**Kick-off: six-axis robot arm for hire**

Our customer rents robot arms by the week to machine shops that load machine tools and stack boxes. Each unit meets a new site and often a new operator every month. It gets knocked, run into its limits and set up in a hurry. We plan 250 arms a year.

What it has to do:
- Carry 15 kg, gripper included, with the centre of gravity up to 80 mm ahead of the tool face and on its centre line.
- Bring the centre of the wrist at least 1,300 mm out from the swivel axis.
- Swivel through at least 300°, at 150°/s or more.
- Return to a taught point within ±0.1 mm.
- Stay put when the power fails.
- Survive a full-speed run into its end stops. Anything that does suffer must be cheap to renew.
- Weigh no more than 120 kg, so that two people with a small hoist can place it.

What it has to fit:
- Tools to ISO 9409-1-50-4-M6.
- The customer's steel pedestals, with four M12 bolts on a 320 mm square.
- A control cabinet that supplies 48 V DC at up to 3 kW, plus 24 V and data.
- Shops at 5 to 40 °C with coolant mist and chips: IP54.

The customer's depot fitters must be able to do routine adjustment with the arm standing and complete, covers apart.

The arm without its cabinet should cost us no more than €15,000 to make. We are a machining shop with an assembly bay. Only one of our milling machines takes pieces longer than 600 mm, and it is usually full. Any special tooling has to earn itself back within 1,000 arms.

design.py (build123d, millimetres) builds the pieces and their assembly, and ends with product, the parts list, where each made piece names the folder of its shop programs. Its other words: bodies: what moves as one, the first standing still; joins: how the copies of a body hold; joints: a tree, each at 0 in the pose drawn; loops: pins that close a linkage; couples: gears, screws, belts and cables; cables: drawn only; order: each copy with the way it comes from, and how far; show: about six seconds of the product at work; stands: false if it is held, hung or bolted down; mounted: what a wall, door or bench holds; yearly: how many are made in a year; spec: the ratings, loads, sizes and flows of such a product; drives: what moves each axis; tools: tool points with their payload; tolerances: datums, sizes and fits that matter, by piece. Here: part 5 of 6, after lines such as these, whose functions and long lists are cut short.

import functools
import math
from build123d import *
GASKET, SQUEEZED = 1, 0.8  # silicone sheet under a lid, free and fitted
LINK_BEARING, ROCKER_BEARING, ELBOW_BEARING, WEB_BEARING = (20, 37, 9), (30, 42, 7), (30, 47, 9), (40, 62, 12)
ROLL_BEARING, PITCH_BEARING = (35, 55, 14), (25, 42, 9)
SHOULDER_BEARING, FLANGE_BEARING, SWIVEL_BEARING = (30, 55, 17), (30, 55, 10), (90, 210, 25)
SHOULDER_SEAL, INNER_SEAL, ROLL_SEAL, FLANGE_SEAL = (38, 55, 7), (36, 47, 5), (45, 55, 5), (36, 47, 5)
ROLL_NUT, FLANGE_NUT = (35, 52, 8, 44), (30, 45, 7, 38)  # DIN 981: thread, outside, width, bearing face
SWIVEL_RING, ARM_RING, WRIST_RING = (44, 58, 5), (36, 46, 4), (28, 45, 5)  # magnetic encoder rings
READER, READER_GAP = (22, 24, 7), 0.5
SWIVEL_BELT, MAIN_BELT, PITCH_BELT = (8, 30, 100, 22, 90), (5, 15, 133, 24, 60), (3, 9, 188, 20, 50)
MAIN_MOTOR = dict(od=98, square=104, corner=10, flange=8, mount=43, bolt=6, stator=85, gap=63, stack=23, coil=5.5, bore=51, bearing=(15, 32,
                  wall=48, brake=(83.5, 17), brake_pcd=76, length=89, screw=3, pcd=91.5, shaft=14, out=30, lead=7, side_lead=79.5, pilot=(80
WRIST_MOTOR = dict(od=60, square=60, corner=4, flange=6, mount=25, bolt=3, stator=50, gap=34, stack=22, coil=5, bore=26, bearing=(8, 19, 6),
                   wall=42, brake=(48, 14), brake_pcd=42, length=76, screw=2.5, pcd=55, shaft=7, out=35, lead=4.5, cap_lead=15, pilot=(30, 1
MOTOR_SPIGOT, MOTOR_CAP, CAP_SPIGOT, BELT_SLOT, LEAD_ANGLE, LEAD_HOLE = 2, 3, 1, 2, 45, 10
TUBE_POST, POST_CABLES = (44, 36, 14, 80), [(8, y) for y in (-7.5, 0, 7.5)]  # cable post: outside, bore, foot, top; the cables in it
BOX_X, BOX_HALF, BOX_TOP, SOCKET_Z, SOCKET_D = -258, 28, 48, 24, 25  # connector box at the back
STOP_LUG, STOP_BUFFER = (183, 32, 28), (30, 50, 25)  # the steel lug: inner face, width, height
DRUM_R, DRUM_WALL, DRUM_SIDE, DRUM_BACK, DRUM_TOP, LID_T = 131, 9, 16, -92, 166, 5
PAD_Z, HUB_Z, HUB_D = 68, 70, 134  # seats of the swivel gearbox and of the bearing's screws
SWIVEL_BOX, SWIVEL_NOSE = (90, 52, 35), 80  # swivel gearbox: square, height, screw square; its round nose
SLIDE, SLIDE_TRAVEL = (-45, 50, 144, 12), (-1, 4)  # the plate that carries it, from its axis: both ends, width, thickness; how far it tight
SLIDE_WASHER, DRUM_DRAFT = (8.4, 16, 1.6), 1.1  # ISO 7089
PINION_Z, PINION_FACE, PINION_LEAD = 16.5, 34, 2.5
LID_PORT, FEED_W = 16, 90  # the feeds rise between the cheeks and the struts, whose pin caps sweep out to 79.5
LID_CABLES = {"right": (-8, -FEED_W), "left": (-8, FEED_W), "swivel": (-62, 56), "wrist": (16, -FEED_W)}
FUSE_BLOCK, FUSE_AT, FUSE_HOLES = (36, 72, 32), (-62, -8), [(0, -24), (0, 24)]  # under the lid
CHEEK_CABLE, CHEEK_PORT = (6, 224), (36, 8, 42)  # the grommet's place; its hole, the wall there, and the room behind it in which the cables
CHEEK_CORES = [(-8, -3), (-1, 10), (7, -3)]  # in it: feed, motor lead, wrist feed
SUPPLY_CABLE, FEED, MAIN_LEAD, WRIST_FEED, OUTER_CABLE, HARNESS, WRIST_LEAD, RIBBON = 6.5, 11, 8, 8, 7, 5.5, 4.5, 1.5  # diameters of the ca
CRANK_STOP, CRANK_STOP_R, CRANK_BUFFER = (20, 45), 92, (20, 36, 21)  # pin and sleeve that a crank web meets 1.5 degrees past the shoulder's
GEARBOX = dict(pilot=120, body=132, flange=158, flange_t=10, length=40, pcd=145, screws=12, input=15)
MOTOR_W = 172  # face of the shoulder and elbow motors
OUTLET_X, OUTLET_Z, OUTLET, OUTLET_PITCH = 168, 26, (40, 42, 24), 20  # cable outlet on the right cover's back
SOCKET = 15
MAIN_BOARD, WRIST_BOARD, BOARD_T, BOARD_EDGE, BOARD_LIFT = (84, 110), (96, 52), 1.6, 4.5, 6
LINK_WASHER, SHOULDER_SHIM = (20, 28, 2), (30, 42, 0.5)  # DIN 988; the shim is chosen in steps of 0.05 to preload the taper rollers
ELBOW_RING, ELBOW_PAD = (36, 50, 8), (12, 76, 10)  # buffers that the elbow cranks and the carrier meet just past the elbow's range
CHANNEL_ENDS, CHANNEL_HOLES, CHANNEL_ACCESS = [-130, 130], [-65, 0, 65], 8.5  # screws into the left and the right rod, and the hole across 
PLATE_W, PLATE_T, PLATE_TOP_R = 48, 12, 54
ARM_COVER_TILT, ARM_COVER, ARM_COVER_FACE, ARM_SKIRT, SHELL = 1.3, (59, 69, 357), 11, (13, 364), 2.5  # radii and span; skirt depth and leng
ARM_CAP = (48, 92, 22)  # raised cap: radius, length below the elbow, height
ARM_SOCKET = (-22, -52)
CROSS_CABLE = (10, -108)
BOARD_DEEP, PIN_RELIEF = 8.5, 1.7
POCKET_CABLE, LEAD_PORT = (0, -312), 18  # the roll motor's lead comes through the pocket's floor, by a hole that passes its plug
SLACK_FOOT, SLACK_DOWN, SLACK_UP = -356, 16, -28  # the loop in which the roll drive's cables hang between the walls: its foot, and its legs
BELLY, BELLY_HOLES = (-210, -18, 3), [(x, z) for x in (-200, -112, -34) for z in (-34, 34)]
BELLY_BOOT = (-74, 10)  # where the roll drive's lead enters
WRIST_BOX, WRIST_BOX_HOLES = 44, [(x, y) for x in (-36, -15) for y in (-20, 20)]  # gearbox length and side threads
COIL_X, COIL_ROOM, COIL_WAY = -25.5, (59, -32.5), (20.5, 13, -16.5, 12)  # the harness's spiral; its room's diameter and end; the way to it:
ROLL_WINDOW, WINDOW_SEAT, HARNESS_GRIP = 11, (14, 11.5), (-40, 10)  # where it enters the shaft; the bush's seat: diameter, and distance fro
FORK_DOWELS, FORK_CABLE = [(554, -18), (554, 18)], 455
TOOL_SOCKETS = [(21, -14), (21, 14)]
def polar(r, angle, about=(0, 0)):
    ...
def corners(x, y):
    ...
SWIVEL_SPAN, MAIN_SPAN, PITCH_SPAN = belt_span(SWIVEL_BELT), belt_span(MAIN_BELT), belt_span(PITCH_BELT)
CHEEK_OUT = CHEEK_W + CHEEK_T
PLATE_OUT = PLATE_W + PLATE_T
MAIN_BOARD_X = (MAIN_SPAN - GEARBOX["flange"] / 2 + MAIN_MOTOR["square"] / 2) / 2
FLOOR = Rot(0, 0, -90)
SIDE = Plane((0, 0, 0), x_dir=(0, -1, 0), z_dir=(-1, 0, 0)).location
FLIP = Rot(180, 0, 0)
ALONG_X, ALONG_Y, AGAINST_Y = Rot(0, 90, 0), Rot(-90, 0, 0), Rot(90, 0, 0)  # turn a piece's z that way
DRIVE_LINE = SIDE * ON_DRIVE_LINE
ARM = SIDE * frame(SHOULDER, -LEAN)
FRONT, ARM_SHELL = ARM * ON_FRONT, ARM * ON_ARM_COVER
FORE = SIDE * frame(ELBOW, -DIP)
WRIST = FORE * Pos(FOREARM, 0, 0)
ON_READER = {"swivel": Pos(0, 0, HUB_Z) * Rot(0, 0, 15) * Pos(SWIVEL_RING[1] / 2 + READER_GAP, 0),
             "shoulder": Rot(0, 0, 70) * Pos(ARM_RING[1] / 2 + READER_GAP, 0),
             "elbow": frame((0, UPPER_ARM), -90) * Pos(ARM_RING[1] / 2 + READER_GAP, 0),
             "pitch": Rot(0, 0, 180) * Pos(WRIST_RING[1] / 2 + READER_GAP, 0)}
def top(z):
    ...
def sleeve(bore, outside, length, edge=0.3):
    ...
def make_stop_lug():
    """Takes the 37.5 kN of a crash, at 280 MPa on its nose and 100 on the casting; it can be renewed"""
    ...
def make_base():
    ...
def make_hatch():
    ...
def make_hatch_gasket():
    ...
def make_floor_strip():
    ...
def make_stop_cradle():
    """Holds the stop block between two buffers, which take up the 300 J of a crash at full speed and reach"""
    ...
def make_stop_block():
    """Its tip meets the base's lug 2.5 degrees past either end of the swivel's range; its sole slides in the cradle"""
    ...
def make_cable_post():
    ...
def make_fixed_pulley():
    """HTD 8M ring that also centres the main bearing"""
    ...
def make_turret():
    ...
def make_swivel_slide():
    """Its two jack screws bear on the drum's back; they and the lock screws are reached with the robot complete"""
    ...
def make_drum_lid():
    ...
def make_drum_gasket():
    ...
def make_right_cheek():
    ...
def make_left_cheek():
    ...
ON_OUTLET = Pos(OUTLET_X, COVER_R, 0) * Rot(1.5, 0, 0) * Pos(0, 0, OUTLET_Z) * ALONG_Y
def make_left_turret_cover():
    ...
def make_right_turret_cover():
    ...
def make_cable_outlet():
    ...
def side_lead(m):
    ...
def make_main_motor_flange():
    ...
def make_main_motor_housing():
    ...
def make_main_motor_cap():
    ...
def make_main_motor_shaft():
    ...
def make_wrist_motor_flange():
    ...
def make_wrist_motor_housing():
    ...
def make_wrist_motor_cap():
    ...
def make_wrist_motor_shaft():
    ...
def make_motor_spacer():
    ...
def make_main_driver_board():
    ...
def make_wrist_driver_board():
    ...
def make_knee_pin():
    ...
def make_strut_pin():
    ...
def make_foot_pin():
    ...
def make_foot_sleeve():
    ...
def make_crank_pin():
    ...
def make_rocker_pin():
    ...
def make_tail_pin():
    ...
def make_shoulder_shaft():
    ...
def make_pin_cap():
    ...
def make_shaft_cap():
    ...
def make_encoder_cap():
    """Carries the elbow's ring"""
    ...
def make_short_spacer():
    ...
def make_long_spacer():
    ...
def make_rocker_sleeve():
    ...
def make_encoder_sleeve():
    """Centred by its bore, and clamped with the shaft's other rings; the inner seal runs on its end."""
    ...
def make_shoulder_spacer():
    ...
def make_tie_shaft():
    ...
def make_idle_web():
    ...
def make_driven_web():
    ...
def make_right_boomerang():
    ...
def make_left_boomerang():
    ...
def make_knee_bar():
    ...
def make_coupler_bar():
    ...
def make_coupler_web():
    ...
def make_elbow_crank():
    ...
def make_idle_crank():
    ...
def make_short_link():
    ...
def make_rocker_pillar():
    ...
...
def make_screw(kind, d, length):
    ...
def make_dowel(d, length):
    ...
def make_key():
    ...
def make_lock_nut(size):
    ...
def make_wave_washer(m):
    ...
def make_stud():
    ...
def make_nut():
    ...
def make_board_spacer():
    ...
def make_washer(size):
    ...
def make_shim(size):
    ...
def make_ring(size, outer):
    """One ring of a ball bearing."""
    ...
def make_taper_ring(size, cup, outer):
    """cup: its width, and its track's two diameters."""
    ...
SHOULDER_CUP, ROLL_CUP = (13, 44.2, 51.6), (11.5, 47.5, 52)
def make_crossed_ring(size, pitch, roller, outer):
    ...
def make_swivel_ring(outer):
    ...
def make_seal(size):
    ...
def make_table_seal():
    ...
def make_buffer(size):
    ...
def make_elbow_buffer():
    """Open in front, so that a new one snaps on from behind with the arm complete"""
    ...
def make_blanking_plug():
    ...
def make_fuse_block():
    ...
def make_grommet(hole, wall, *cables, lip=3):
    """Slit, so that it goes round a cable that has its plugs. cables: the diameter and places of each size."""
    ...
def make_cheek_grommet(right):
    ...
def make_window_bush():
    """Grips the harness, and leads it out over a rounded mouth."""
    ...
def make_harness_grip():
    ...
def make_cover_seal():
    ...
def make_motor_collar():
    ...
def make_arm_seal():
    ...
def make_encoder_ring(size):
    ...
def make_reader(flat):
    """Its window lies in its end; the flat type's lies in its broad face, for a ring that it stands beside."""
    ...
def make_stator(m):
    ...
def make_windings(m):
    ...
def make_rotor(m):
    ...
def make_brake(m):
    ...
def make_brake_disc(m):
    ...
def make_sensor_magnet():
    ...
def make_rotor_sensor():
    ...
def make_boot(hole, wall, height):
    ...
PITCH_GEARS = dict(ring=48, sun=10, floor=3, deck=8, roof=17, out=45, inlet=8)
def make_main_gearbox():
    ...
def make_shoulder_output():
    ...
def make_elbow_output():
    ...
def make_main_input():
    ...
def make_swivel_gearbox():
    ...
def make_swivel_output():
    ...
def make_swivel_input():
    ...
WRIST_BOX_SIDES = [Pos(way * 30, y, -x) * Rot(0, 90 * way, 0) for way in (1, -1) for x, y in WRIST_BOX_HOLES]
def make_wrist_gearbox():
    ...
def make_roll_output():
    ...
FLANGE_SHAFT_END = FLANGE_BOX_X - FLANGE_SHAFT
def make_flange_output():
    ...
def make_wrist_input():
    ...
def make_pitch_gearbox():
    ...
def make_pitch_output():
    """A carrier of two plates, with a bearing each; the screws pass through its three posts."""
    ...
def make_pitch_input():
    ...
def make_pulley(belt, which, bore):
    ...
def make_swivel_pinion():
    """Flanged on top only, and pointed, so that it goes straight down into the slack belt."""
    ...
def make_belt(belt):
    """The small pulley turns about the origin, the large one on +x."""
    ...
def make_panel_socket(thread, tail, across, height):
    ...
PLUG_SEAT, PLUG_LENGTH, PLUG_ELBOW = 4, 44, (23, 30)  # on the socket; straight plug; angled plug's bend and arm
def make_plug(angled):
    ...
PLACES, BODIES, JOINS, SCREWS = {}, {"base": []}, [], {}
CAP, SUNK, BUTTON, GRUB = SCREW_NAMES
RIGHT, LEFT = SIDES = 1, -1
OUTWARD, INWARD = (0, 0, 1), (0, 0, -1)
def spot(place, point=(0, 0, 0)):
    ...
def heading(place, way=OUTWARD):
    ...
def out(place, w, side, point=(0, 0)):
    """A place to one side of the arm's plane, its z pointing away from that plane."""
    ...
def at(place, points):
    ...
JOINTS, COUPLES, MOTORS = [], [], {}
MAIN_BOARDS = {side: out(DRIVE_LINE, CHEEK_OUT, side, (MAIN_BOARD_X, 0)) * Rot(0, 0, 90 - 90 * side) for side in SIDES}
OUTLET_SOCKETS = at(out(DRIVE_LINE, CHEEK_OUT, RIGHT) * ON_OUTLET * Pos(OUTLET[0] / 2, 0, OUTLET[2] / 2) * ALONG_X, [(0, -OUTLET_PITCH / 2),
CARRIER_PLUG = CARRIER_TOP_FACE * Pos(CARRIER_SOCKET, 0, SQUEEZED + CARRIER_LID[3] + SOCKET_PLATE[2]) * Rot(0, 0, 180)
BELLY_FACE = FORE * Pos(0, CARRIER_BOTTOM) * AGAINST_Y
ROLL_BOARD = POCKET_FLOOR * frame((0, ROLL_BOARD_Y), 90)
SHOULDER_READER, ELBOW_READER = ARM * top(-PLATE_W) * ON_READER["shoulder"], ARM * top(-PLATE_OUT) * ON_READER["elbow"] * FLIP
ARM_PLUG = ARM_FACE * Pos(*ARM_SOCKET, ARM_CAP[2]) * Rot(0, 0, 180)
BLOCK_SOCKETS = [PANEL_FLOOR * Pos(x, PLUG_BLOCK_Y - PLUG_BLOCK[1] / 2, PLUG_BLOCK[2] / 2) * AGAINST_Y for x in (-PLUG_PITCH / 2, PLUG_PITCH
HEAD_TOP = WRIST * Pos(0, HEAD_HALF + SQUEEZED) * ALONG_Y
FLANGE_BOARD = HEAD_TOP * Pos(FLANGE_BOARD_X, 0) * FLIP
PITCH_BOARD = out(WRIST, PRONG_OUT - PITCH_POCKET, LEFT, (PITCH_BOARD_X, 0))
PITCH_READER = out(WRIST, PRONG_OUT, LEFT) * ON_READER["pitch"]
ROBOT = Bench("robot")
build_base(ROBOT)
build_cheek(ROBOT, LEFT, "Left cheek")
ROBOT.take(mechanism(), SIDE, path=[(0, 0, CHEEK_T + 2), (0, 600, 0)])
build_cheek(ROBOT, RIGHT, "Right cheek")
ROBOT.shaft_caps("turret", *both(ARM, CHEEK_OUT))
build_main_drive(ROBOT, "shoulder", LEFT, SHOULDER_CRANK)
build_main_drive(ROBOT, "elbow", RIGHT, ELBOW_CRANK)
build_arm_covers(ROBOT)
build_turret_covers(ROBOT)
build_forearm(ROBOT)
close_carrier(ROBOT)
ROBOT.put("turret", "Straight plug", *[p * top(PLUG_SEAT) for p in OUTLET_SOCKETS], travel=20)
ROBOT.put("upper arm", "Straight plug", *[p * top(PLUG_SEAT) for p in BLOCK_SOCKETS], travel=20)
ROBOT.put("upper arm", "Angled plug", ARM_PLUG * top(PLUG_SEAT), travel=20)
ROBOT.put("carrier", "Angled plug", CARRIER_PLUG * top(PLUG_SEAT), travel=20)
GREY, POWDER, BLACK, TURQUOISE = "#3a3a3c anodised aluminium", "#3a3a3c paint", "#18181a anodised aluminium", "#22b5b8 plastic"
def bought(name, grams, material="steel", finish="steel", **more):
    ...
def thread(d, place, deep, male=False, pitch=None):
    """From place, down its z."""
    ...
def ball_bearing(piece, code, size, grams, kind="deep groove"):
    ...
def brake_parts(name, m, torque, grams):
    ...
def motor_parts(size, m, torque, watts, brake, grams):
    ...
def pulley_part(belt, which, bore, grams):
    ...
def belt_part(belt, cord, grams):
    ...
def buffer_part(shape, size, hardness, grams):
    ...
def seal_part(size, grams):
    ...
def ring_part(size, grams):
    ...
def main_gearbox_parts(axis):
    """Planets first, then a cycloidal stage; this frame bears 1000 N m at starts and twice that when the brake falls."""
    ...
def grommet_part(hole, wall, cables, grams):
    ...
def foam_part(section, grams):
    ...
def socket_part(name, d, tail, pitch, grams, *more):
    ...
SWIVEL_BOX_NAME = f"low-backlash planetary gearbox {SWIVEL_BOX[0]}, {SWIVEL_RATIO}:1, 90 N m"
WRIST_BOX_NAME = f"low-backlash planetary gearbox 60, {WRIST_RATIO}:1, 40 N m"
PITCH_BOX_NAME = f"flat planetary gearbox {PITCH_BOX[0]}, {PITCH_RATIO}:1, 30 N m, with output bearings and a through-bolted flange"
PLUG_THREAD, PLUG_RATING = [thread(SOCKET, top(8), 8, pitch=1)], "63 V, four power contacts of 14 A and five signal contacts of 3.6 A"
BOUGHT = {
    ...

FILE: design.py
    **ball_bearing("Link bearing", 6904, LINK_BEARING, 37, "full-complement deep groove"),  # the cageless kind for pivots, static 5 kN at least: the link beside the driven crank pulls alone
    **ball_bearing("Rocker bearing", 6806, ROCKER_BEARING, 25), **ball_bearing("Elbow bearing", 6906, ELBOW_BEARING, 49), **ball_bearing("Web bearing", 6908, WEB_BEARING, 112),
    **ball_bearing("Pitch bearing", 6905, PITCH_BEARING, 42), **ball_bearing("Main motor bearing", 6002, MAIN_MOTOR["bearing"], 30),
    **ball_bearing("Wrist motor bearing", 698, WRIST_MOTOR["bearing"], 7),
    **motor_parts("Main", MAIN_MOTOR, 2.4, 1000, 5, (291, 170, 191, 620, 60, 0.4)), **motor_parts("Wrist", WRIST_MOTOR, 0.64, 270, 1.3, (110, 62, 48, 140, 12, 0.2)),
    **brake_parts("Elbow", MAIN_MOTOR, 3.5, (620, 60)),
    "Sensor magnet": {"bought": "MAGNET 4x2.5"},  # magnetised across its diameter
    "Motor key": bought("parallel key DIN6885 A 5 x 5 x 25", 4.7),
    "Rotor sensor": bought("on-axis magnetic rotor encoder, potted, 14 bit, 5 V", 3, "pa66", "black plastic"),
    "Lead boot": bought("angled lead boot for a 5 mm hole", 1, "rubber", "black rubber"), "Belly boot": bought(f"slit angled lead boot for a {LEAD_PORT} mm hole", 6, "rubber", "black rubber"),
    **main_gearbox_parts("shoulder"), **main_gearbox_parts("elbow"),
    "Swivel gearbox": bought(SWIVEL_BOX_NAME, 1700, finish="blackened steel", threads=[*[thread(6, p, 13) for p in at(top(SWIVEL_BOX[1]), corners(MAIN_MOTOR["mount"], MAIN_MOTOR["mount"]))],
                                                                                       *[thread(6, p * FLIP, 16) for p in at(top(SLIDE[3]), corners(SWIVEL_BOX[2], SWIVEL_BOX[2]))]]),
    "Swivel gearbox output": bought(SWIVEL_BOX_NAME, 450, threads=[thread(5, top(PINION_Z + 4.3 - PAD_Z) * FLIP, 14)]), "Swivel gearbox input": bought(SWIVEL_BOX_NAME, 90),
    "Wrist gearbox": bought(WRIST_BOX_NAME, 520, "aluminium case, steel ring gear", "blackened steel",
                            threads=[*[thread(3, p, 8) for p in at(top(WRIST_BOX), corners(WRIST_MOTOR["mount"], WRIST_MOTOR["mount"]))], *[thread(5, p, 10) for p in WRIST_BOX_SIDES]]),
    "Roll gearbox output": bought(WRIST_BOX_NAME, 140), "Wrist gearbox input": bought(WRIST_BOX_NAME, 20),
    "Flange gearbox output": bought(WRIST_BOX_NAME, 195, threads=[thread(5, top(FLANGE_SHAFT_END) * FLIP, 14)]),
    "Pitch gearbox": bought(PITCH_BOX_NAME, 215, finish="blackened steel"), "Pitch gearbox output": bought(PITCH_BOX_NAME, 215), "Pitch gearbox input": bought(PITCH_BOX_NAME, 15),
    "Swivel pinion": bought(f"timing pulley HTD 8M, {SWIVEL_BELT[3]} teeth, {SWIVEL_BELT[1]} mm belt, one flange, bore 20 with keyway", 450),
    "Motor pulley": pulley_part(MAIN_BELT, 0, MAIN_MOTOR["shaft"], 56), "Gearbox pulley": pulley_part(MAIN_BELT, 1, GEARBOX["input"], 370),
    "Pitch motor pulley": pulley_part(PITCH_BELT, 0, WRIST_MOTOR["shaft"], 10), "Pitch gearbox pulley": pulley_part(PITCH_BELT, 1, PITCH_GEARS["inlet"], 55),
    "Swivel belt": belt_part(SWIVEL_BELT, "carbon", 130),  # polyurethane; it pulls 1.5 kN rated, 2.9 at peak and 3.6 when the brake falls
    "Main belt": belt_part(MAIN_BELT, "glass", 34), "Pitch belt": belt_part(PITCH_BELT, "glass", 12),
    "Shoulder seal": seal_part(SHOULDER_SEAL, 17), "Inner seal": seal_part(INNER_SEAL, 7), "Roll seal": seal_part(ROLL_SEAL, 6), "Flange seal": seal_part(FLANGE_SEAL, 7),
    "Table seal": bought("axial lip seal 382 x 391 x 3, nbr", 8, "rubber", "black rubber"),
    "Swivel encoder ring": ring_part(SWIVEL_RING, 40), "Arm encoder ring": ring_part(ARM_RING, 19), "Wrist encoder ring": ring_part(WRIST_RING, 35),
    "Encoder reader": bought("absolute magnetic encoder reader, end window, BiSS-C with chain input, 5 V, sealed", 12, "zinc die casting", "zinc"),
    "Flat encoder reader": bought("absolute magnetic encoder reader, face window, BiSS-C, 5 V, sealed", 12, "zinc die casting", "zinc"),
    "Fuse block": bought("fuse block 58 V, 80 A, five ways with return bar, time-lag: 3 x 40 A, 15 A and 20 A", 95, "pa66", "black plastic", threads=[thread(4, p, 10) for p in at(top(0), FUSE_HOLES)]),
    "Base socket": socket_part("M25 hybrid panel socket, 63 V, 70 A, with data and stop contacts", SOCKET_D, 9, 1.5, 95),
    "Arm socket": socket_part(f"M15 hybrid panel socket, {PLUG_RATING}", SOCKET, 4, 1, 19, thread(SOCKET, top(12), 9, True, 1)),
    "Tool socket": socket_part("M8 panel socket, 4 pins, 30 V, 3 A", 8, 5, 1, 6),
    "Straight plug": bought(f"M15 hybrid cable plug, straight, {PLUG_RATING}", 24, "pa66", "black plastic", threads=PLUG_THREAD),
    "Angled plug": bought(f"M15 hybrid cable plug, angled, {PLUG_RATING}", 26, "pa66", "black plastic", threads=PLUG_THREAD),
    "Lid grommet": grommet_part(LID_PORT, LID_T, "one 8 mm cable", 2), "Feed grommet": grommet_part(LID_PORT, LID_T, "one 11 mm cable", 2), "Motor grommet": grommet_part(LEAD_HOLE, 4, "one 8 mm cable", 0.5),
    "Right cheek grommet": grommet_part(*CHEEK_PORT[:2], "one 11 mm and two 8 mm cables", 14), "Left cheek grommet": grommet_part(*CHEEK_PORT[:2], "an 11 mm and an 8 mm cable", 15),
    "Window bush": bought(f"slit rubber strain relief bush for an {ROLL_WINDOW} mm hole, one {HARNESS} mm cable", 0.6, "rubber", "black rubber", flexible=True),
    "Harness grip": bought(f"slit rubber strain relief block for a {COIL_WAY[1]} mm slot, one {HARNESS} mm cable", 1.2, "rubber", "black rubber", flexible=True),
    "Post grommet": grommet_part(TUBE_POST[1], 10, "three 6.5 mm cables", 16), "Plate grommet": grommet_part(LEAD_PORT, PLATE_T - BOARD_DEEP, "one 6 mm cable", 2),
    "Arm grommet": grommet_part(20, PLATE_T, "one 3 mm cable", 6), "Twin grommet": grommet_part(20, PLATE_T, "two 3 mm cables", 6),
    "Blanking plug": bought(f"push-in blanking plug for a {CHANNEL_ACCESS} mm hole", 1, "rubber", "black rubber"),
    "Cover seal": foam_part("4 x 4", 3), "Motor collar": foam_part("10 x 4", 2), "Arm seal": foam_part("3 x 3", 1),
    "Stop buffer": buffer_part("block", STOP_BUFFER, "60 Shore D", 45), "Crank buffer": buffer_part("sleeve", CRANK_BUFFER, "60 Shore D", 18),
    "Elbow buffer": buffer_part("sleeve", ELBOW_RING, "60 Shore D, cut open", 5), "Elbow pad": buffer_part("pad", ELBOW_PAD, "95 Shore A", 11),
    "Link washer": bought("support washer DIN988 S 20 x 28 x 2", 4.7, "spring steel"), "Shoulder shim": bought("shim ring DIN988 30 x 42 x 0.5", 2.7),
    "Board spacer": bought(f"aluminium round spacer M3 x {BOARD_LIFT}, plain, outside 6", 0.3, "aluminium 6061", "aluminium"),
    "Slide washer": {"bought": "ISO7089 M8"}, "Hood stud": {"bought": "STUD M4x25", "finish": POWDER}, "Hood nut": {"bought": "ISO10511 M4"},
    **{f"Dowel {size}": {"bought": f"ISO2338 {size}"} for size in ("3x8", "5x20", "6x12", "8x20", "8x30", "8x35", "20x45")},
    **{name: {"bought": f"{kind} M{d}x{length}", "finish": "blackened steel"} for name, (kind, d, length) in SCREWS.items()},
}

# ======== Cables
def cable(d, *corners_of):
    """A cable past (body, place, points ...), each corner bent as gently as its legs allow."""
    stops = [(body, Vector(spot(place, p))) for body, place, *points in corners_of for p in points]
    ways = [(b[1] - a[1]).normalized() for a, b in zip(stops, stops[1:])]
    bites = [0, *[math.tan(math.radians(a.get_angle(b)) / 2) for a, b in zip(ways, ways[1:])], 0]
    room = [(b[1] - a[1]).length / (p + q + 1e-9) for a, b, p, q in zip(stops, stops[1:], bites, bites[1:])]
    through = [(*stops[0], ways[0])]
    for k, (body, corner) in enumerate(stops[1:-1], 1):
        bite = bites[k] * min(room[k - 1], room[k], 3.8 * d)
        through += [(body, corner - ways[k - 1] * bite, ways[k - 1]), (body, corner + ways[k] * bite, ways[k])]
    through.append((*stops[-1], ways[-1]))
    kept = [p for p, q in zip(through, through[1:]) if (q[1] - p[1]).length > 1] + through[-1:]
    return {"d": d, "finish": "black rubber", "through": [[body, [round(v, 2) for v in p], [round(v, 3) for v in way]] for body, p, way in kept]}


def hanging(d, *stations):
    """A cable that hangs free through (body, place, point, direction)."""
    return {"d": d, "finish": "black rubber", "through": [[body, spot(place, p), heading(place, way)] for body, place, p, way in stations]}


def coil(body, place, r, start, quarters, z, pitch=0, spread=0):
    """Stations of a loose coil about a place's z, a quarter turn apart, that rises by pitch or widens by spread each turn; it opens and closes as its joint turns."""
    return [(body, place, (*polar(r + spread * k / 4, start + 90 * k), z + pitch * k / 4), (*polar(1, start + 90 * k + 90), pitch / (2 * math.pi * r))) for k in range(quarters + 1)]


def continued(first, second):
    return {**first, "through": first["through"] + second["through"]}


def supply_cable(x, y):
    """One of three, side by side under the floor and up the post; in the drum they stand one above the other in a flat spiral."""
    bend = 27.5 - y
    z = TUBE_POST[3] + 3 + bend
    return continued(cable(SUPPLY_CABLE, ("base", FLOOR, (BOX_X + 10, y, SOCKET_Z), (BOX_X + 29, y, 6), (x, y, 6), (x, y, TUBE_POST[3]))),
                     hanging(SUPPLY_CABLE, ("turret", FLOOR, (x, y, z - bend), OUTWARD), ("turret", FLOOR, (x, y + bend, z), (0, 1, 0)), ("turret", FLOOR, (x - 22, 49, z), (-1, 0, 0)),
                             *coil("turret", FLOOR, 50, 180, 7, z, spread=9), ("turret", FLOOR, (FUSE_AT[0] - 6, 18, z - 6), (-0.1, -1, 0)),
                             ("turret", FLOOR, (FUSE_AT[0] - 7, FUSE_AT[1] - 1.5 * y - 8, FUSE_FOOT), OUTWARD)))


def through_cheek(core, w):
    return CHEEK_CABLE[0] + CHEEK_CORES[core][0], CHEEK_CABLE[1] + CHEEK_CORES[core][1], w


def turret_cables(side):
    """The feed from the fuse block to a cheek's board, and the lead from that board to its motor."""
    hole, level, plug = LID_CABLES["right" if side == RIGHT else "left"], side * (CHEEK_OUT + TERMINAL_Z), MAIN_BOARD_X - side * TERMINAL_X
    return [cable(FEED, ("turret", FLOOR, (FUSE_FRONT, -side * 15, FUSE_FOOT + 6), (hole[0], -side * 15, FUSE_FOOT + 6), (*hole, 126), (*hole, 168)),
                  ("turret", SIDE, through_cheek(0, side * FEED_W), through_cheek(0, side * 169)),
                  ("turret", DRIVE_LINE, (-18, 86, side * 163), (MAIN_BOARD_X, 90, level), (MAIN_BOARD_X, 55, level))),
            cable(MAIN_LEAD, ("turret", DRIVE_LINE, (plug, 55, level), (plug, 85.5, level if side == RIGHT else side * 162), (0, 67, side * 157)),
                  ("turret", SIDE, through_cheek(1, side * 158.5), through_cheek(1, side * (MOTOR_W - MAIN_MOTOR["side_lead"]))),
                  ("turret", MOTORS["elbow" if side == RIGHT else "shoulder"]["case"] * side_lead(MAIN_MOTOR), (0, 0, -3)))]


def plug_end(place, angled=False):
    return (place * top(PLUG_SEAT), (PLUG_ELBOW[1], 0, PLUG_ELBOW[0])) if angled else (place * top(PLUG_SEAT), (0, 0, PLUG_LENGTH))


TERMINAL_X, TERMINAL_Z, SIGNAL_CABLE = 19, BOARD_LIFT + 7, 3.5
BELLY_LEAD, BELLY_RISE = (BELLY_BOOT[0] + (LEAD_PORT + 7) / 2, BELLY_BOOT[1] - 3), SQUEEZED + BELLY[2] + 4.5
FUSE_FRONT, FUSE_FOOT, FEED_FORK = FUSE_AT[0] + FUSE_BLOCK[0] / 2, DRUM_TOP + SQUEEZED - FUSE_BLOCK[2], (110, 80, CHEEK_OUT + 40)
IN_OUTLET, UNDER_CAP = out(DRIVE_LINE, CHEEK_OUT, RIGHT) * ON_OUTLET, PLATE_OUT + ARM_COVER_FACE + ARM_CAP[2] - 7
SPIRAL = (26.5, -2.4)  # of the roll harness: outer radius, and its change each turn; its four turns let the shaft go 0.7 of a turn either way
# Rails, from the cabinet through the base socket:
#   48 V DC bus (PELV), fused and limited to 63 A, with its braking resistor there, on two cores of 10 mm2; the stop button cuts it by two contactors.
#   24 V DC for the brakes, fused at 4 A (they draw 3.2); the same two contactors cut it, so that the brakes fall whatever the boards do.
#     With the bus off, a key switch on the cabinet feeds it again, and the pendant lets go of one brake at a time.
#   24 V DC for logic and tool, fused at 4 A (0.6 and 2.5), which stays on; a CAN pair, terminated in the cabinet and in the head's plug. These lie in the third cable.
# The fuse block in the drum splits the bus; its fuses are time-lag.
#   40 A each to the boards of drum (axis 1), left cheek (2) and right cheek (3), which take 22 A rated and 41 at peak: feeds of 2 x 4 mm2, with both 24 V rails and CAN.
#   15 A by the rear outer cable to the board in the upper arm (4); 20 A by the front outer cable, past that board, to the boards of fork (5) and head (6), which take 11.7 A rated
#     and 20 at peak; with tool, logic and brakes their return carries 15.3 and 23.7 A.
#   The wrist feed has 8 x 1 mm2, four for each outer cable. Those have 4 x 1 mm2 on two 14 A contacts a pole, and the rear one and the loop 2 x 0.5 mm2 and CAN as well.
#   Inside the arm each pole is four loose PTFE cores of 0.5 mm2, crimped two to a socket's contact and one to each of a board's; at peak each carries 5.9 A.
#   The harness to the wrist is those eight cores, 2 x 0.5 mm2 and CAN in a braid; round the roll shaft they lie side by side, as a band 14 wide.
# Each board drives one motor and its brake through the motor's lead, which also returns the rotor sensor. A phase has two cores and two contacts:
#   main 20 A, peak 38, on 2 x 1.5 mm2; wrist 5.3 A, peak 9.2, on 2 x 0.5 mm2.
# The boards of drum, fork and head read their joint's encoder on 5 V. The readers of roll, shoulder and elbow are cabled one to the next as a BiSS chain, which ends at the board
# in the upper arm, so the cheeks' encoder ports are spare, as is the left one's onward CAN port. The head's board passes 24 V, 2.5 A, and CAN to the two tool sockets.
CABLES = [
    *[supply_cable(x, y) for x, y in POST_CABLES],
    *[cable(d, ("turret", FLOOR, (FUSE_FRONT, y, 154), (-3, y, 154))) for d, y in ((FEED, 0), (SIGNAL_CABLE, -14), (SIGNAL_CABLE, -25))],
    cable(MAIN_LEAD, ("turret", FLOOR, (-3, TERMINAL_X, 154), (-18, TERMINAL_X + 6, 155), (*LID_CABLES["swivel"], 134), (*LID_CABLES["swivel"], 201), (-96, 54, 201)),
          ("turret", MOTORS["swivel"]["case"] * side_lead(MAIN_MOTOR), (0, 0, -3))),
    cable(WRIST_FEED, ("turret", FLOOR, (FUSE_FRONT, -36, 155), (-22, -36, 155), (*LID_CABLES["wrist"], 134), (*LID_CABLES["wrist"], 168)),
          ("turret", SIDE, through_cheek(2, FEED_W), through_cheek(2, 186)), ("turret", DRIVE_LINE, (-15, 72, 182), FEED_FORK)),
    cable(3, ("turret", FLOOR * ON_READER["swivel"], (READER[0], 0, 4), (45, 0, 4)), ("turret", FLOOR, (101, -10, 76), (101, -10, 154))),
    *[cable(3, ("turret", MOTORS[axis]["case"], (*polar(10, LEAD_ANGLE), 2.5 - MAIN_MOTOR["length"] + MOTOR_CAP), (*polar(44, LEAD_ANGLE), -MAIN_MOTOR["side_lead"])))
      for axis in ("swivel", "shoulder", "elbow")],
    *turret_cables(RIGHT), *turret_cables(LEFT),
    *[cable(4.5, ("turret", DRIVE_LINE, FEED_FORK), ("turret", IN_OUTLET, (-3, way * 4, -26), (-3, way * 4, OUTLET[2] / 2), (OUTLET[0] / 2 - 4, way * OUTLET_PITCH / 2, OUTLET[2] / 2))) for way in SIDES],
    cable(SIGNAL_CABLE, ("turret", MAIN_BOARDS[RIGHT], (25.5, 55, TERMINAL_Z), (25.5, 72, TERMINAL_Z), (40, 88, TERMINAL_Z + 4)),
          ("turret", IN_OUTLET, (-9, 0, -14), (-9, 0, 17), (OUTLET[0] / 2 - 4, -OUTLET_PITCH / 2, 16.5))),
    # The outer cables bow out by the slack that the shoulder takes when it leans forward
    *[hanging(OUTER_CABLE, ("turret", *plug_end(low), OUTWARD), ("turret", SIDE, *first), ("upper arm", SIDE, *second), ("upper arm", *plug_end(high), INWARD))
      for low, high, first, second in zip(OUTLET_SOCKETS, BLOCK_SOCKETS, [((28, 635, 215), (0.3, 1, 0.35)), ((48, 628, 203), (0.4, 1, 0.4))],
                                          [((112, 765, 172), (0.45, 0.6, -0.9)), ((138, 762, 170), (0.35, 0.6, -0.9))])],
    cable(HARNESS, ("upper arm", ARM_SHELL, (-9, -347, 82), (-7, -325, 64.5), (-12, -300, 65.5), (-6, -278, 65.5)), ("upper arm", ROLL_BOARD, (-48, -9, 5))),
    cable(4.5, ("upper arm", ARM_SHELL, (9, -347, 81), (5, -326, 65), (7, -300, 65.3), (7, -190, 65.3), (23, -150, 65.3), (34, -125, 64.5), (32, -94, 64.5), (ARM_SOCKET[0] + 2, ARM_SOCKET[1] + 2, 64.5),
                (ARM_SOCKET[0] + 2, ARM_SOCKET[1] + 2, UNDER_CAP))),
    cable(SIGNAL_CABLE, ("upper arm", ROLL_BOARD, (48, -9, 5), (56, -11, 7)),
          ("upper arm", ARM_SHELL, (16, -150, 64.5), (27, -125, 64.5), (25, -94, 64.5), (ARM_SOCKET[0] - 1, ARM_SOCKET[1] - 2, 64.5), (ARM_SOCKET[0] - 1, ARM_SOCKET[1] - 2, UNDER_CAP))),
    # The roll reader's cable is tied to the roll motor's lead near its grommet; from there both hang in a loop, which the elbow draws on as it folds
    continued(cable(3, ("upper arm", SHOULDER_READER, (READER[0], -6, 4), (50, -6, 4)),
                    ("upper arm", ARM_SHELL, (8, -304, -44), (7, -304, SLACK_DOWN + 5), (5, SLACK_FOOT, SLACK_DOWN), (5, SLACK_FOOT, SLACK_UP), (-4, -250, SLACK_UP + 6))),
              hanging(3, ("upper arm", ARM_SHELL, (-10, -112, -20), (0.1, 1, 0.5)), ("carrier", BELLY_FACE, (*BELLY_LEAD, BELLY_RISE), (-1, 0, 0)))),
    cable(3, ("upper arm", SHOULDER_READER, (READER[0], 6, 4), (50, 6, 4)), ("upper arm", ARM, (12, 290, -44), (-6, 450, -43)),
          ("upper arm", ARM_SHELL, (-4, -130, -38), (CROSS_CABLE[0] - 3, CROSS_CABLE[1], -38), (CROSS_CABLE[0] - 3, CROSS_CABLE[1], -66), (4, -80, -66)), ("upper arm", ELBOW_READER, (READER[0], 4, 4))),

    cable(3, ("upper arm", ELBOW_READER, (READER[0], -4, 4)),
          ("upper arm", ARM_SHELL, (13, -80, -66), (CROSS_CABLE[0] + 3, CROSS_CABLE[1], -66), (CROSS_CABLE[0] + 3, CROSS_CABLE[1], -30), (*CROSS_CABLE, 30), (*CROSS_CABLE, 66), (-14, -135, 65), (-12, -152, 63)),
          ("upper arm", ROLL_BOARD, (48, 9, 5))),
    continued(cable(6, ("upper arm", ROLL_BOARD, (-48, 9, 5)), ("upper arm", ARM_SHELL, (*POCKET_CABLE, 64), (*POCKET_CABLE, SLACK_DOWN), (0, SLACK_FOOT, SLACK_DOWN), (0, SLACK_FOOT, SLACK_UP), (-12, -250, SLACK_UP))),
              hanging(6, ("upper arm", ARM_SHELL, (-20, -180, -24), (0, 1, 0.1)), ("upper arm", ARM_SHELL, (-18, -112, -16), (0.1, 1, 0.6)),
                      ("carrier", BELLY_FACE, (BELLY_LEAD[0], BELLY_LEAD[1] + 6, BELLY_RISE), (-1, 0, 0)))),
    hanging(OUTER_CABLE, ("upper arm", *plug_end(ARM_PLUG, True), (1, 0, 0)), ("upper arm", SIDE, (-62, 1262, 128), (-0.1, 1, -0.15)), ("carrier", SIDE, (36, 1378, 48), (1, 0.05, -0.6)),
            ("carrier", *plug_end(CARRIER_PLUG, True), (-1, 0, 0))),
    cable(WRIST_LEAD, ("carrier", FORE, (BELLY_BOOT[0], -35, BELLY_BOOT[1]), (-94, -33.5, 15), (-197, -33.5, 15), (-197, 0, 15), (-178, 0, 15))),
    cable(3, ("carrier", FORE, (BELLY_BOOT[0] + 2, -35, BELLY_BOOT[1] - 4), (-52, -34, 2), (-45, -27, 26), (-46, 26, 26), (-50, 26, READER[1] / 2))),
    hanging(HARNESS, ("carrier", FORE, (-65, 40, 0), (0.1, -0.3, 1)), *[("carrier", FORE, (HARNESS_GRIP[0] + x, 35, COIL_WAY[0]), (1, 0, 0)) for x in (-5, 5)]),
    hanging(RIBBON, ("carrier", FORE, (HARNESS_GRIP[0] + 5, 35, COIL_WAY[0]), (1, 0, 0)), ("carrier", FORE, (COIL_X, 24, COIL_WAY[0] + 1), (0, -1, 0.2)),
            *coil("carrier", FORE * ALONG_X, SPIRAL[0], 180, 7, COIL_X, spread=SPIRAL[1]), *coil("forearm", FORE * ALONG_X, SPIRAL[0] + 2 * SPIRAL[1], 180, 8, COIL_X, spread=SPIRAL[1]),
            ("forearm", FORE, (COIL_X, -15.5, 8), (0, -0.6, -1)), ("forearm", FORE, (COIL_X, -WINDOW_SEAT[1], 0), (0, 1, -0.1))),
    hanging(HARNESS, ("forearm", FORE, (COIL_X, -14, 0), (0, 1, 0)), ("forearm", FORE, (COIL_X + 17, 3, 0), (1, 0, 0)), ("forearm", FORE, (40, 0, 0), (1, 0, 0)),
            ("forearm", FORE, (120, 0, 0), (1, 0, 0)), ("forearm", FORE, (FORK_CABLE - 22, 0, 0), (1, 0, 0)), ("forearm", FORE, (FORK_CABLE, 0, -22), INWARD), ("forearm", FORE, (FORK_CABLE, 0, -46), INWARD),
            ("forearm", FORE, (FORK_CABLE + 20, 3, -66), (1, 0.1, 0)), ("forearm", FORE, (530, 8, -66), (1, 0, 0)), ("forearm", PITCH_BOARD, (-48, -8, 12), (1, 0, 0))),
    cable(WRIST_LEAD, ("forearm", WRIST, (15 - PITCH_SPAN, 0, -37), (15 - PITCH_SPAN, 0, -61)), ("forearm", PITCH_BOARD, (-48, 8, 12))),
    cable(3, ("forearm", PITCH_BOARD, (48, 8, 10)), ("forearm", PITCH_READER, (READER[0], -6, 4))),
    cable(HARNESS, ("forearm", PITCH_BOARD, (48, -8, 12)), ("forearm", WRIST, (-45, 4, -74), (0, 0, -76)), ("head", WRIST, (0, 0, -15), (0, 36, -15)), ("head", FLANGE_BOARD, (30, -5, 12), (-46, -8, 11))),
    cable(3, ("head", WRIST, (FLANGE_RING_X + 6 - READER[0], -26, 8), (-5.5, -25.5, 11), (1, 0, 13.5), (-4, 38, 12)), ("head", FLANGE_BOARD, (48, 10, 6))),
    *[cable(3, ("head", HEAD_TOP, (x - 3, 0.8 * z, 3), (-14, 0.5 * z, -5)), ("head", FLANGE_BOARD, (48, -0.2 * z, 6))) for x, z in TOOL_SOCKETS],
    cable(3, ("head", MOTORS["flange"]["case"], (10, 0, -70.5), (WRIST_MOTOR["cap_lead"], 0, -71.5))),
    cable(WRIST_LEAD, ("head", WRIST, (-138, 21, 0), (-140, 41, -6)), ("head", FLANGE_BOARD, (-48, 9, 6))),
]


def placed(name, piece):
    return [place * piece for place in PLACES[name]]


if __name__ == "__main__":
    assembly = Compound(children=[
        *placed("Base", make_base()),  # Base
        *placed("Floor strip", make_floor_strip()),  # Floor strip
        *placed("Cable post", make_cable_post()),  # Cable post
        *placed("Hatch gasket", make_hatch_gasket()),  # Hatch gasket
        *placed("Hatch", make_hatch()),  # Hatch
        *placed("Fixed pulley", make_fixed_pulley()),  # Fixed pulley
        *placed("Turret", make_turret()),  # Turret
        *placed("Stop lug", make_stop_lug()),  # Stop lug
        *placed("Swivel slide", make_swivel_slide()),  # Swivel slide
        *placed("Stop cradle", make_stop_cradle()),  # Stop cradle
        *placed("Stop block", make_stop_block()),  # Stop block
        *placed("Pin cap", make_pin_cap()),  # Pin cap
        *placed("Main motor housing", make_main_motor_housing()),  # Main motor housing
        *placed("Main motor shaft", make_main_motor_shaft()),  # Main motor shaft
        *placed("Main motor flange", make_main_motor_flange()),  # Main motor flange
        *placed("Main motor cap", make_main_motor_cap()),  # Main motor cap
        *placed("Drum gasket", make_drum_gasket()),  # Drum gasket
        *placed("Drum lid", make_drum_lid()),  # Drum lid
        *placed("Main driver board", make_main_driver_board()),  # Main driver board
        *placed("Right cheek", make_right_cheek()),  # Right cheek
        *placed("Left cheek", make_left_cheek()),  # Left cheek
        *placed("Tie shaft", make_tie_shaft()),  # Tie shaft
        *placed("Right boomerang", make_right_boomerang()),  # Right boomerang
        *placed("Idle web", make_idle_web()),  # Idle web
        *placed("Left boomerang", make_left_boomerang()),  # Left boomerang
        *placed("Driven web", make_driven_web()),  # Driven web
        *placed("Shaft cap", make_shaft_cap()),  # Shaft cap
        *placed("Encoder cap", make_encoder_cap()),  # Encoder cap
        *placed("Coupler web", make_coupler_web()),  # Coupler web
        *placed("Foot sleeve", make_foot_sleeve()),  # Foot sleeve
        *placed("Coupler bar", make_coupler_bar()),  # Coupler bar
        *placed("Knee bar", make_knee_bar()),  # Knee bar
        *placed("Short spacer", make_short_spacer()),  # Short spacer
        *placed("Knee pin", make_knee_pin()),  # Knee pin
        *placed("Crank pin", make_crank_pin()),  # Crank pin
        *placed("Rocker pin", make_rocker_pin()),  # Rocker pin
        *placed("Rocker sleeve", make_rocker_sleeve()),  # Rocker sleeve
        *placed("Rocker pillar", make_rocker_pillar()),  # Rocker pillar
        *placed("Short link", make_short_link()),  # Short link
        *placed("Long spacer", make_long_spacer()),  # Long spacer
        *placed("Rocker plate", make_rocker_plate()),  # Rocker plate
        *placed("Elbow crank", make_elbow_crank()),  # Elbow crank
        *placed("Idle crank", make_idle_crank()),  # Idle crank
        *placed("Motor spacer", make_motor_spacer()),  # Motor spacer
        *placed("Left arm plate", make_left_arm_plate()),  # Left arm plate
        *placed("Arm lever", make_arm_lever()),  # Arm lever
        *placed("Shoulder housing", make_shoulder_housing()),  # Shoulder housing
        *placed("Strut", make_strut()),  # Strut
        *placed("Strut pin", make_strut_pin()),  # Strut pin
        *placed("Shoulder spacer", make_shoulder_spacer()),  # Shoulder spacer
        *placed("Encoder sleeve", make_encoder_sleeve()),  # Encoder sleeve
        *placed("Hood", make_hood()),  # Hood
        *placed("Front wall", make_front_wall()),  # Front wall
        *placed("Rear wall", make_rear_wall()),  # Rear wall
        *placed("Arm pillar", make_arm_pillar()),  # Arm pillar
        *placed("Carrier", make_carrier()),  # Carrier
        *placed("Wrist motor housing", make_wrist_motor_housing()),  # Wrist motor housing
        *placed("Wrist motor shaft", make_wrist_motor_shaft()),  # Wrist motor shaft
        *placed("Wrist motor flange", make_wrist_motor_flange()),  # Wrist motor flange
        *placed("Wrist motor cap", make_wrist_motor_cap()),  # Wrist motor cap
        *placed("Cable bar", make_cable_bar()),  # Cable bar
        *placed("Belly gasket", make_belly_gasket()),  # Belly gasket
        *placed("Belly plate", make_belly_plate()),  # Belly plate
        *placed("Elbow stub", make_elbow_stub()),  # Elbow stub
        *placed("Carrier gasket", make_carrier_gasket()),  # Carrier gasket
        *placed("Carrier lid", make_carrier_lid()),  # Carrier lid
        *placed("Socket plate", make_socket_plate()),  # Socket plate
        *placed("Tail pin", make_tail_pin()),  # Tail pin
        *placed("Right arm plate", make_right_arm_plate()),  # Right arm plate
        *placed("Shoulder shaft", make_shoulder_shaft()),  # Shoulder shaft
        *placed("Foot pin", make_foot_pin()),  # Foot pin
        *placed("Rod", make_rod()),  # Rod
        *placed("Left rod", make_left_rod()),  # Left rod
        *placed("Rod channel", make_rod_channel()),  # Rod channel
        *placed("Wrist driver board", make_wrist_driver_board()),  # Wrist driver board
        *placed("Right arm cover", make_right_arm_cover()),  # Right arm cover
        *placed("Left arm cover", make_left_arm_cover()),  # Left arm cover
        *placed("Arm cap", make_arm_cap()),  # Arm cap
        *placed("Plug block", make_plug_block()),  # Plug block
        *placed("Right turret cover", make_right_turret_cover()),  # Right turret cover
        *placed("Cable outlet", make_cable_outlet()),  # Cable outlet
        *placed("Left turret cover", make_left_turret_cover()),  # Left turret cover
        *placed("Roll shaft", make_roll_shaft()),  # Roll shaft
        *placed("Roll housing", make_roll_housing()),  # Roll housing
        *placed("Forearm tube", make_forearm_tube()),  # Forearm tube
        *placed("Fork root", make_fork_root()),  # Fork root
        *placed("Head", make_head()),  # Head
        *placed("Nose", make_nose()),  # Nose
        *placed("Tool flange", make_tool_flange()),  # Tool flange
        *placed("Head gasket", make_head_gasket()),  # Head gasket
        *placed("Head lid", make_head_lid()),  # Head lid
        *placed("Right prong", make_right_prong()),  # Right prong
        *placed("Left prong", make_left_prong()),  # Left prong
        *placed("Trunnion", make_trunnion()),  # Trunnion
        *placed("Right wrist cover", make_right_wrist_cover()),  # Right wrist cover
        *placed("Left wrist cover", make_left_wrist_cover()),  # Left wrist cover
        *placed("Base socket", make_panel_socket(SOCKET_D, 9, 30, 20)),  # Base socket
        *placed("Fuse block", make_fuse_block()),  # Fuse block
        *placed("Stop buffer", make_buffer(STOP_BUFFER)),  # Stop buffer
        *placed("Crank buffer", sleeve(*CRANK_BUFFER, 1)),  # Crank buffer
        *placed("Elbow buffer", make_elbow_buffer()),  # Elbow buffer
        *placed("Elbow pad", make_buffer(ELBOW_PAD)),  # Elbow pad
        *placed("Swivel bearing outer ring", make_swivel_ring(True)),  # Swivel bearing outer ring
        *placed("Swivel bearing inner ring", make_swivel_ring(False)),  # Swivel bearing inner ring
        *placed("Swivel belt", make_belt(SWIVEL_BELT)),  # Swivel belt
        *placed("Table seal", make_table_seal()),  # Table seal
        *placed("Dowel 3x8", make_dowel(3, 8)),  # Dowel 3x8
        *placed("Dowel 6x12", make_dowel(6, 12)),  # Dowel 6x12
        *placed("Dowel 8x35", make_dowel(8, 35)),  # Dowel 8x35
        *placed("Dowel 20x45", make_dowel(20, 45)),  # Dowel 20x45
        *placed("Swivel encoder ring", make_encoder_ring(SWIVEL_RING)),  # Swivel encoder ring
        *placed("Encoder reader", make_reader(False)),  # Encoder reader
        *placed("Flat encoder reader", make_reader(True)),  # Flat encoder reader
        *placed("Post grommet", make_grommet(TUBE_POST[1], 10, (SUPPLY_CABLE, *POST_CABLES), lip=0)),  # Post grommet
        *placed("Swivel gearbox", make_swivel_gearbox()),  # Swivel gearbox
        *placed("Swivel gearbox output", make_swivel_output()),  # Swivel gearbox output
        *placed("Swivel gearbox input", make_swivel_input()),  # Swivel gearbox input
        *placed("Swivel pinion", make_swivel_pinion()),  # Swivel pinion
        *placed("Main stator", make_stator(MAIN_MOTOR)),  # Main stator
        *placed("Main windings", make_windings(MAIN_MOTOR)),  # Main windings
        *placed("Main rotor", make_rotor(MAIN_MOTOR)),  # Main rotor
        *placed("Main motor bearing outer ring", make_ring(MAIN_MOTOR["bearing"], True)),  # Main motor bearing outer ring
        *placed("Main motor bearing inner ring", make_ring(MAIN_MOTOR["bearing"], False)),  # Main motor bearing inner ring
        *placed("Main brake", make_brake(MAIN_MOTOR)),  # Main brake
        *placed("Main brake disc", make_brake_disc(MAIN_MOTOR)),  # Main brake disc
        *placed("Elbow brake", make_brake(MAIN_MOTOR)),  # Elbow brake
        *placed("Elbow brake disc", make_brake_disc(MAIN_MOTOR)),  # Elbow brake disc
        *placed("Sensor magnet", make_sensor_magnet()),  # Sensor magnet
        *placed("Rotor sensor", make_rotor_sensor()),  # Rotor sensor
        *placed("Lid grommet", make_grommet(LID_PORT, LID_T, [MAIN_LEAD])),  # Lid grommet
        *placed("Feed grommet", make_grommet(LID_PORT, LID_T, [FEED])),  # Feed grommet
        *placed("Motor grommet", make_grommet(LEAD_HOLE, 4, [MAIN_LEAD], lip=0)),  # Motor grommet
        *placed("Board spacer", make_board_spacer()),  # Board spacer
        *placed("Motor key", make_key()),  # Motor key
        *placed("Main wave washer", make_wave_washer(MAIN_MOTOR)),  # Main wave washer
        *placed("Wrist wave washer", make_wave_washer(WRIST_MOTOR)),  # Wrist wave washer
        *placed("Blanking plug", make_blanking_plug()),  # Blanking plug
        *placed("Cover seal", make_cover_seal()),  # Cover seal
        *placed("Right cheek grommet", make_cheek_grommet(True)),  # Right cheek grommet
        *placed("Left cheek grommet", make_cheek_grommet(False)),  # Left cheek grommet
        *placed("Web bearing outer ring", make_ring(WEB_BEARING, True)),  # Web bearing outer ring
        *placed("Web bearing inner ring", make_ring(WEB_BEARING, False)),  # Web bearing inner ring
        *placed("Link bearing outer ring", make_ring(LINK_BEARING, True)),  # Link bearing outer ring
        *placed("Link bearing inner ring", make_ring(LINK_BEARING, False)),  # Link bearing inner ring
        *placed("Dowel 8x30", make_dowel(8, 30)),  # Dowel 8x30
        *placed("Link washer", make_shim(LINK_WASHER)),  # Link washer
        *placed("Rocker bearing outer ring", make_ring(ROCKER_BEARING, True)),  # Rocker bearing outer ring
        *placed("Rocker bearing inner ring", make_ring(ROCKER_BEARING, False)),  # Rocker bearing inner ring
        *placed("Shoulder gearbox", make_main_gearbox()),  # Shoulder gearbox
        *placed("Shoulder gearbox output", make_shoulder_output()),  # Shoulder gearbox output
        *placed("Shoulder gearbox input", make_main_input()),  # Shoulder gearbox input
        *placed("Motor collar", make_motor_collar()),  # Motor collar
        *placed("Motor pulley", make_pulley(MAIN_BELT, 0, MAIN_MOTOR["shaft"])),  # Motor pulley
        *placed("Gearbox pulley", make_pulley(MAIN_BELT, 1, GEARBOX["input"])),  # Gearbox pulley
        *placed("Main belt", make_belt(MAIN_BELT)),  # Main belt
        *placed("Elbow gearbox", make_main_gearbox()),  # Elbow gearbox
        *placed("Elbow gearbox output", make_elbow_output()),  # Elbow gearbox output
        *placed("Elbow gearbox input", make_main_input()),  # Elbow gearbox input
        *placed("Shoulder bearing outer ring", make_taper_ring(SHOULDER_BEARING, SHOULDER_CUP, True)),  # Shoulder bearing outer ring
        *placed("Shoulder bearing inner ring", make_taper_ring(SHOULDER_BEARING, SHOULDER_CUP, False)),  # Shoulder bearing inner ring
        *placed("Shoulder seal", make_seal(SHOULDER_SEAL)),  # Shoulder seal
        *placed("Inner seal", make_seal(INNER_SEAL)),  # Inner seal
        *placed("Shoulder shim", make_shim(SHOULDER_SHIM)),  # Shoulder shim
        *placed("Arm grommet", make_grommet(20, PLATE_T, [3])),  # Arm grommet
        *placed("Twin grommet", make_grommet(20, PLATE_T, (3, (-3, 0), (3, 0)))),  # Twin grommet
        *placed("Arm encoder ring", make_encoder_ring(ARM_RING)),  # Arm encoder ring
        *placed("Hood stud", make_stud()),  # Hood stud
        *placed("Hood nut", make_nut()),  # Hood nut
        *placed("Dowel 5x20", make_dowel(5, 20)),  # Dowel 5x20
        *placed("Wrist gearbox", make_wrist_gearbox()),  # Wrist gearbox
        *placed("Roll gearbox output", make_roll_output()),  # Roll gearbox output
        *placed("Wrist gearbox input", make_wrist_input()),  # Wrist gearbox input
        *placed("Wrist stator", make_stator(WRIST_MOTOR)),  # Wrist stator
        *placed("Wrist windings", make_windings(WRIST_MOTOR)),  # Wrist windings
        *placed("Wrist rotor", make_rotor(WRIST_MOTOR)),  # Wrist rotor
        *placed("Wrist motor bearing outer ring", make_ring(WRIST_MOTOR["bearing"], True)),  # Wrist motor bearing outer ring
        *placed("Wrist motor bearing inner ring", make_ring(WRIST_MOTOR["bearing"], False)),  # Wrist motor bearing inner ring
        *placed("Wrist brake", make_brake(WRIST_MOTOR)),  # Wrist brake
        *placed("Wrist brake disc", make_brake_disc(WRIST_MOTOR)),  # Wrist brake disc
        *placed("Belly boot", make_boot(LEAD_PORT, BELLY[2], 8.5)),  # Belly boot
        *placed("Arm socket", make_panel_socket(SOCKET, 4, 17, 12)),  # Arm socket
        *placed("Plate grommet", make_grommet(LEAD_PORT, PLATE_T - BOARD_DEEP, [6], lip=2)),  # Plate grommet
        *placed("Window bush", make_window_bush()),  # Window bush
        *placed("Harness grip", make_harness_grip()),  # Harness grip
        *placed("Slide washer", make_washer(SLIDE_WASHER)),  # Slide washer
        *placed("Elbow bearing outer ring", make_ring(ELBOW_BEARING, True)),  # Elbow bearing outer ring
        *placed("Elbow bearing inner ring", make_ring(ELBOW_BEARING, False)),  # Elbow bearing inner ring
        *placed("Arm seal", make_arm_seal()),  # Arm seal
        *placed("Roll seal", make_seal(ROLL_SEAL)),  # Roll seal
        *placed("Roll bearing outer ring", make_taper_ring(ROLL_BEARING, ROLL_CUP, True)),  # Roll bearing outer ring
        *placed("Roll bearing inner ring", make_taper_ring(ROLL_BEARING, ROLL_CUP, False)),  # Roll bearing inner ring
        *placed("Roll nut", make_lock_nut(ROLL_NUT)),  # Roll nut
        *placed("Flange nut", make_lock_nut(FLANGE_NUT)),  # Flange nut
        *placed("Wrist encoder ring", make_encoder_ring(WRIST_RING)),  # Wrist encoder ring
        *placed("Dowel 8x20", make_dowel(8, 20)),  # Dowel 8x20
        *placed("Flange gearbox output", make_flange_output()),  # Flange gearbox output
        *placed("Lead boot", make_boot(WRIST_MOTOR["lead"] + 0.5, MOTOR_CAP, 6.5)),  # Lead boot
        *placed("Flange seal", make_seal(FLANGE_SEAL)),  # Flange seal
        *placed("Flange bearing outer ring", make_crossed_ring(FLANGE_BEARING, 42.1, 3.8, True)),  # Flange bearing outer ring
        *placed("Flange bearing inner ring", make_crossed_ring(FLANGE_BEARING, 42.1, 3.8, False)),  # Flange bearing inner ring
        *placed("Tool socket", make_panel_socket(8, 5, 10, 11)),  # Tool socket
        *placed("Pitch motor pulley", make_pulley(PITCH_BELT, 0, WRIST_MOTOR["shaft"])),  # Pitch motor pulley
        *placed("Pitch gearbox", make_pitch_gearbox()),  # Pitch gearbox
        *placed("Pitch gearbox output", make_pitch_output()),  # Pitch gearbox output
        *placed("Pitch gearbox input", make_pitch_input()),  # Pitch gearbox input
        *placed("Pitch bearing outer ring", make_ring(PITCH_BEARING, True)),  # Pitch bearing outer ring
        *placed("Pitch bearing inner ring", make_ring(PITCH_BEARING, False)),  # Pitch bearing inner ring
        *placed("Pitch gearbox pulley", make_pulley(PITCH_BELT, 1, PITCH_GEARS["inlet"])),  # Pitch gearbox pulley
        *placed("Pitch belt", make_belt(PITCH_BELT)),  # Pitch belt
        *placed("Straight plug", make_plug(False)),  # Straight plug
        *placed("Angled plug", make_plug(True)),  # Angled plug
        *placed("Countersunk screw M3x6", make_screw(SUNK, 3, 6)),  # Countersunk screw M3x6
        *placed("Countersunk screw M3x8", make_screw(SUNK, 3, 8)),  # Countersunk screw M3x8
        *placed("Countersunk screw M3x10", make_screw(SUNK, 3, 10)),  # Countersunk screw M3x10
        *placed("Countersunk screw M3x20", make_screw(SUNK, 3, 20)),  # Countersunk screw M3x20
        *placed("Countersunk screw M4x8", make_screw(SUNK, 4, 8)),  # Countersunk screw M4x8
        *placed("Countersunk screw M4x12", make_screw(SUNK, 4, 12)),  # Countersunk screw M4x12
        *placed("Countersunk screw M4x16", make_screw(SUNK, 4, 16)),  # Countersunk screw M4x16
        *placed("Countersunk screw M5x16", make_screw(SUNK, 5, 16)),  # Countersunk screw M5x16
        *placed("Countersunk screw M5x16, thread lock", make_screw(SUNK, 5, 16)),  # Countersunk screw M5x16, thread lock
        *placed("Countersunk screw M5x20", make_screw(SUNK, 5, 20)),  # Countersunk screw M5x20
        *placed("Countersunk screw M5x25", make_screw(SUNK, 5, 25)),  # Countersunk screw M5x25
        *placed("Countersunk screw M5x30", make_screw(SUNK, 5, 30)),  # Countersunk screw M5x30
        *placed("Countersunk screw M5x45, thread lock", make_screw(SUNK, 5, 45)),  # Countersunk screw M5x45, thread lock
        *placed("Countersunk screw M6x25, thread lock", make_screw(SUNK, 6, 25)),  # Countersunk screw M6x25, thread lock
        *placed("Countersunk screw M8x20, thread lock", make_screw(SUNK, 8, 20)),  # Countersunk screw M8x20, thread lock
        *placed("Countersunk screw M8x35, thread lock", make_screw(SUNK, 8, 35)),  # Countersunk screw M8x35, thread lock
        *placed("Set screw M3x5, thread lock", make_screw(GRUB, 3, 5)),  # Set screw M3x5, thread lock
        *placed("Set screw M5x5, thread lock", make_screw(GRUB, 5, 5)),  # Set screw M5x5, thread lock
        *placed("Set screw M6x30, thread lock", make_screw(GRUB, 6, 30)),  # Set screw M6x30, thread lock
        *placed("Cap screw M2.5x10", make_screw(CAP, 2.5, 10)),  # Cap screw M2.5x10
        *placed("Cap screw M2.5x12", make_screw(CAP, 2.5, 12)),  # Cap screw M2.5x12
        *placed("Cap screw M2.5x20", make_screw(CAP, 2.5, 20)),  # Cap screw M2.5x20
        *placed("Cap screw M3x5, thread lock", make_screw(CAP, 3, 5)),  # Cap screw M3x5, thread lock
        *placed("Cap screw M3x6", make_screw(CAP, 3, 6)),  # Cap screw M3x6
        *placed("Cap screw M3x10", make_screw(CAP, 3, 10)),  # Cap screw M3x10
        *placed("Cap screw M3x12", make_screw(CAP, 3, 12)),  # Cap screw M3x12
        *placed("Cap screw M3x12, thread lock", make_screw(CAP, 3, 12)),  # Cap screw M3x12, thread lock
        *placed("Cap screw M3x16", make_screw(CAP, 3, 16)),  # Cap screw M3x16
        *placed("Cap screw M3x25", make_screw(CAP, 3, 25)),  # Cap screw M3x25
        *placed("Cap screw M3x35", make_screw(CAP, 3, 35)),  # Cap screw M3x35
        *placed("Cap screw M4x10, thread lock", make_screw(CAP, 4, 10)),  # Cap screw M4x10, thread lock
        *placed("Cap screw M4x12", make_screw(CAP, 4, 12)),  # Cap screw M4x12
        *placed("Cap screw M4x20", make_screw(CAP, 4, 20)),  # Cap screw M4x20
        *placed("Cap screw M4x25", make_screw(CAP, 4, 25)),  # Cap screw M4x25
        *placed("Cap screw M5x20", make_screw(CAP, 5, 20)),  # Cap screw M5x20
        *placed("Cap screw M5x70", make_screw(CAP, 5, 70)),  # Cap screw M5x70
        *placed("Cap screw M6x20", make_screw(CAP, 6, 20)),  # Cap screw M6x20
        *placed("Cap screw M6x25", make_screw(CAP, 6, 25)),  # Cap screw M6x25
        *placed("Cap screw M6x25, thread lock", make_screw(CAP, 6, 25)),  # Cap screw M6x25, thread lock
        *placed("Cap screw M6x30, thread lock", make_screw(CAP, 6, 30)),  # Cap screw M6x30, thread lock
        *placed("Cap screw M6x55", make_screw(CAP, 6, 55)),  # Cap screw M6x55
        *placed("Cap screw M8x20, thread lock", make_screw(CAP, 8, 20)),  # Cap screw M8x20, thread lock
        *placed("Cap screw M8x25", make_screw(CAP, 8, 25)),  # Cap screw M8x25
        *placed("Cap screw M8x30", make_screw(CAP, 8, 30)),  # Cap screw M8x30
        *placed("Cap screw M8x40", make_screw(CAP, 8, 40)),  # Cap screw M8x40
        *placed("Cap screw M10x30", make_screw(CAP, 10, 30)),  # Cap screw M10x30
        *placed("Cap screw M10x30, thread lock", make_screw(CAP, 10, 30)),  # Cap screw M10x30, thread lock
        *placed("Button screw M3x10", make_screw(BUTTON, 3, 10)),  # Button screw M3x10
        *placed("Button screw M4x8, thread lock", make_screw(BUTTON, 4, 8)),  # Button screw M4x8, thread lock
        *placed("Button screw M5x12, thread lock", make_screw(BUTTON, 5, 12)),  # Button screw M5x12, thread lock
    ])

# Rated and peak N m, degrees a second. Main motors give 2.4 and 4.5 N m, wrist motors 0.64 and 1.1, up to 4000 rpm; the gearing passes on 87 to 90% of it.
# The shoulder's figures are those at full stretch, where its linkage gives 1.19:1; upright it gives 1.67:1, and 72 degrees a second
DRIVES = {"swivel": (175, 330, 180), "shoulder": (495, 900, 100), "elbow": (260, 490, 150), "roll": (26, 45, 450), "pitch": (28, 48, 450), "flange": (26, 45, 500)}
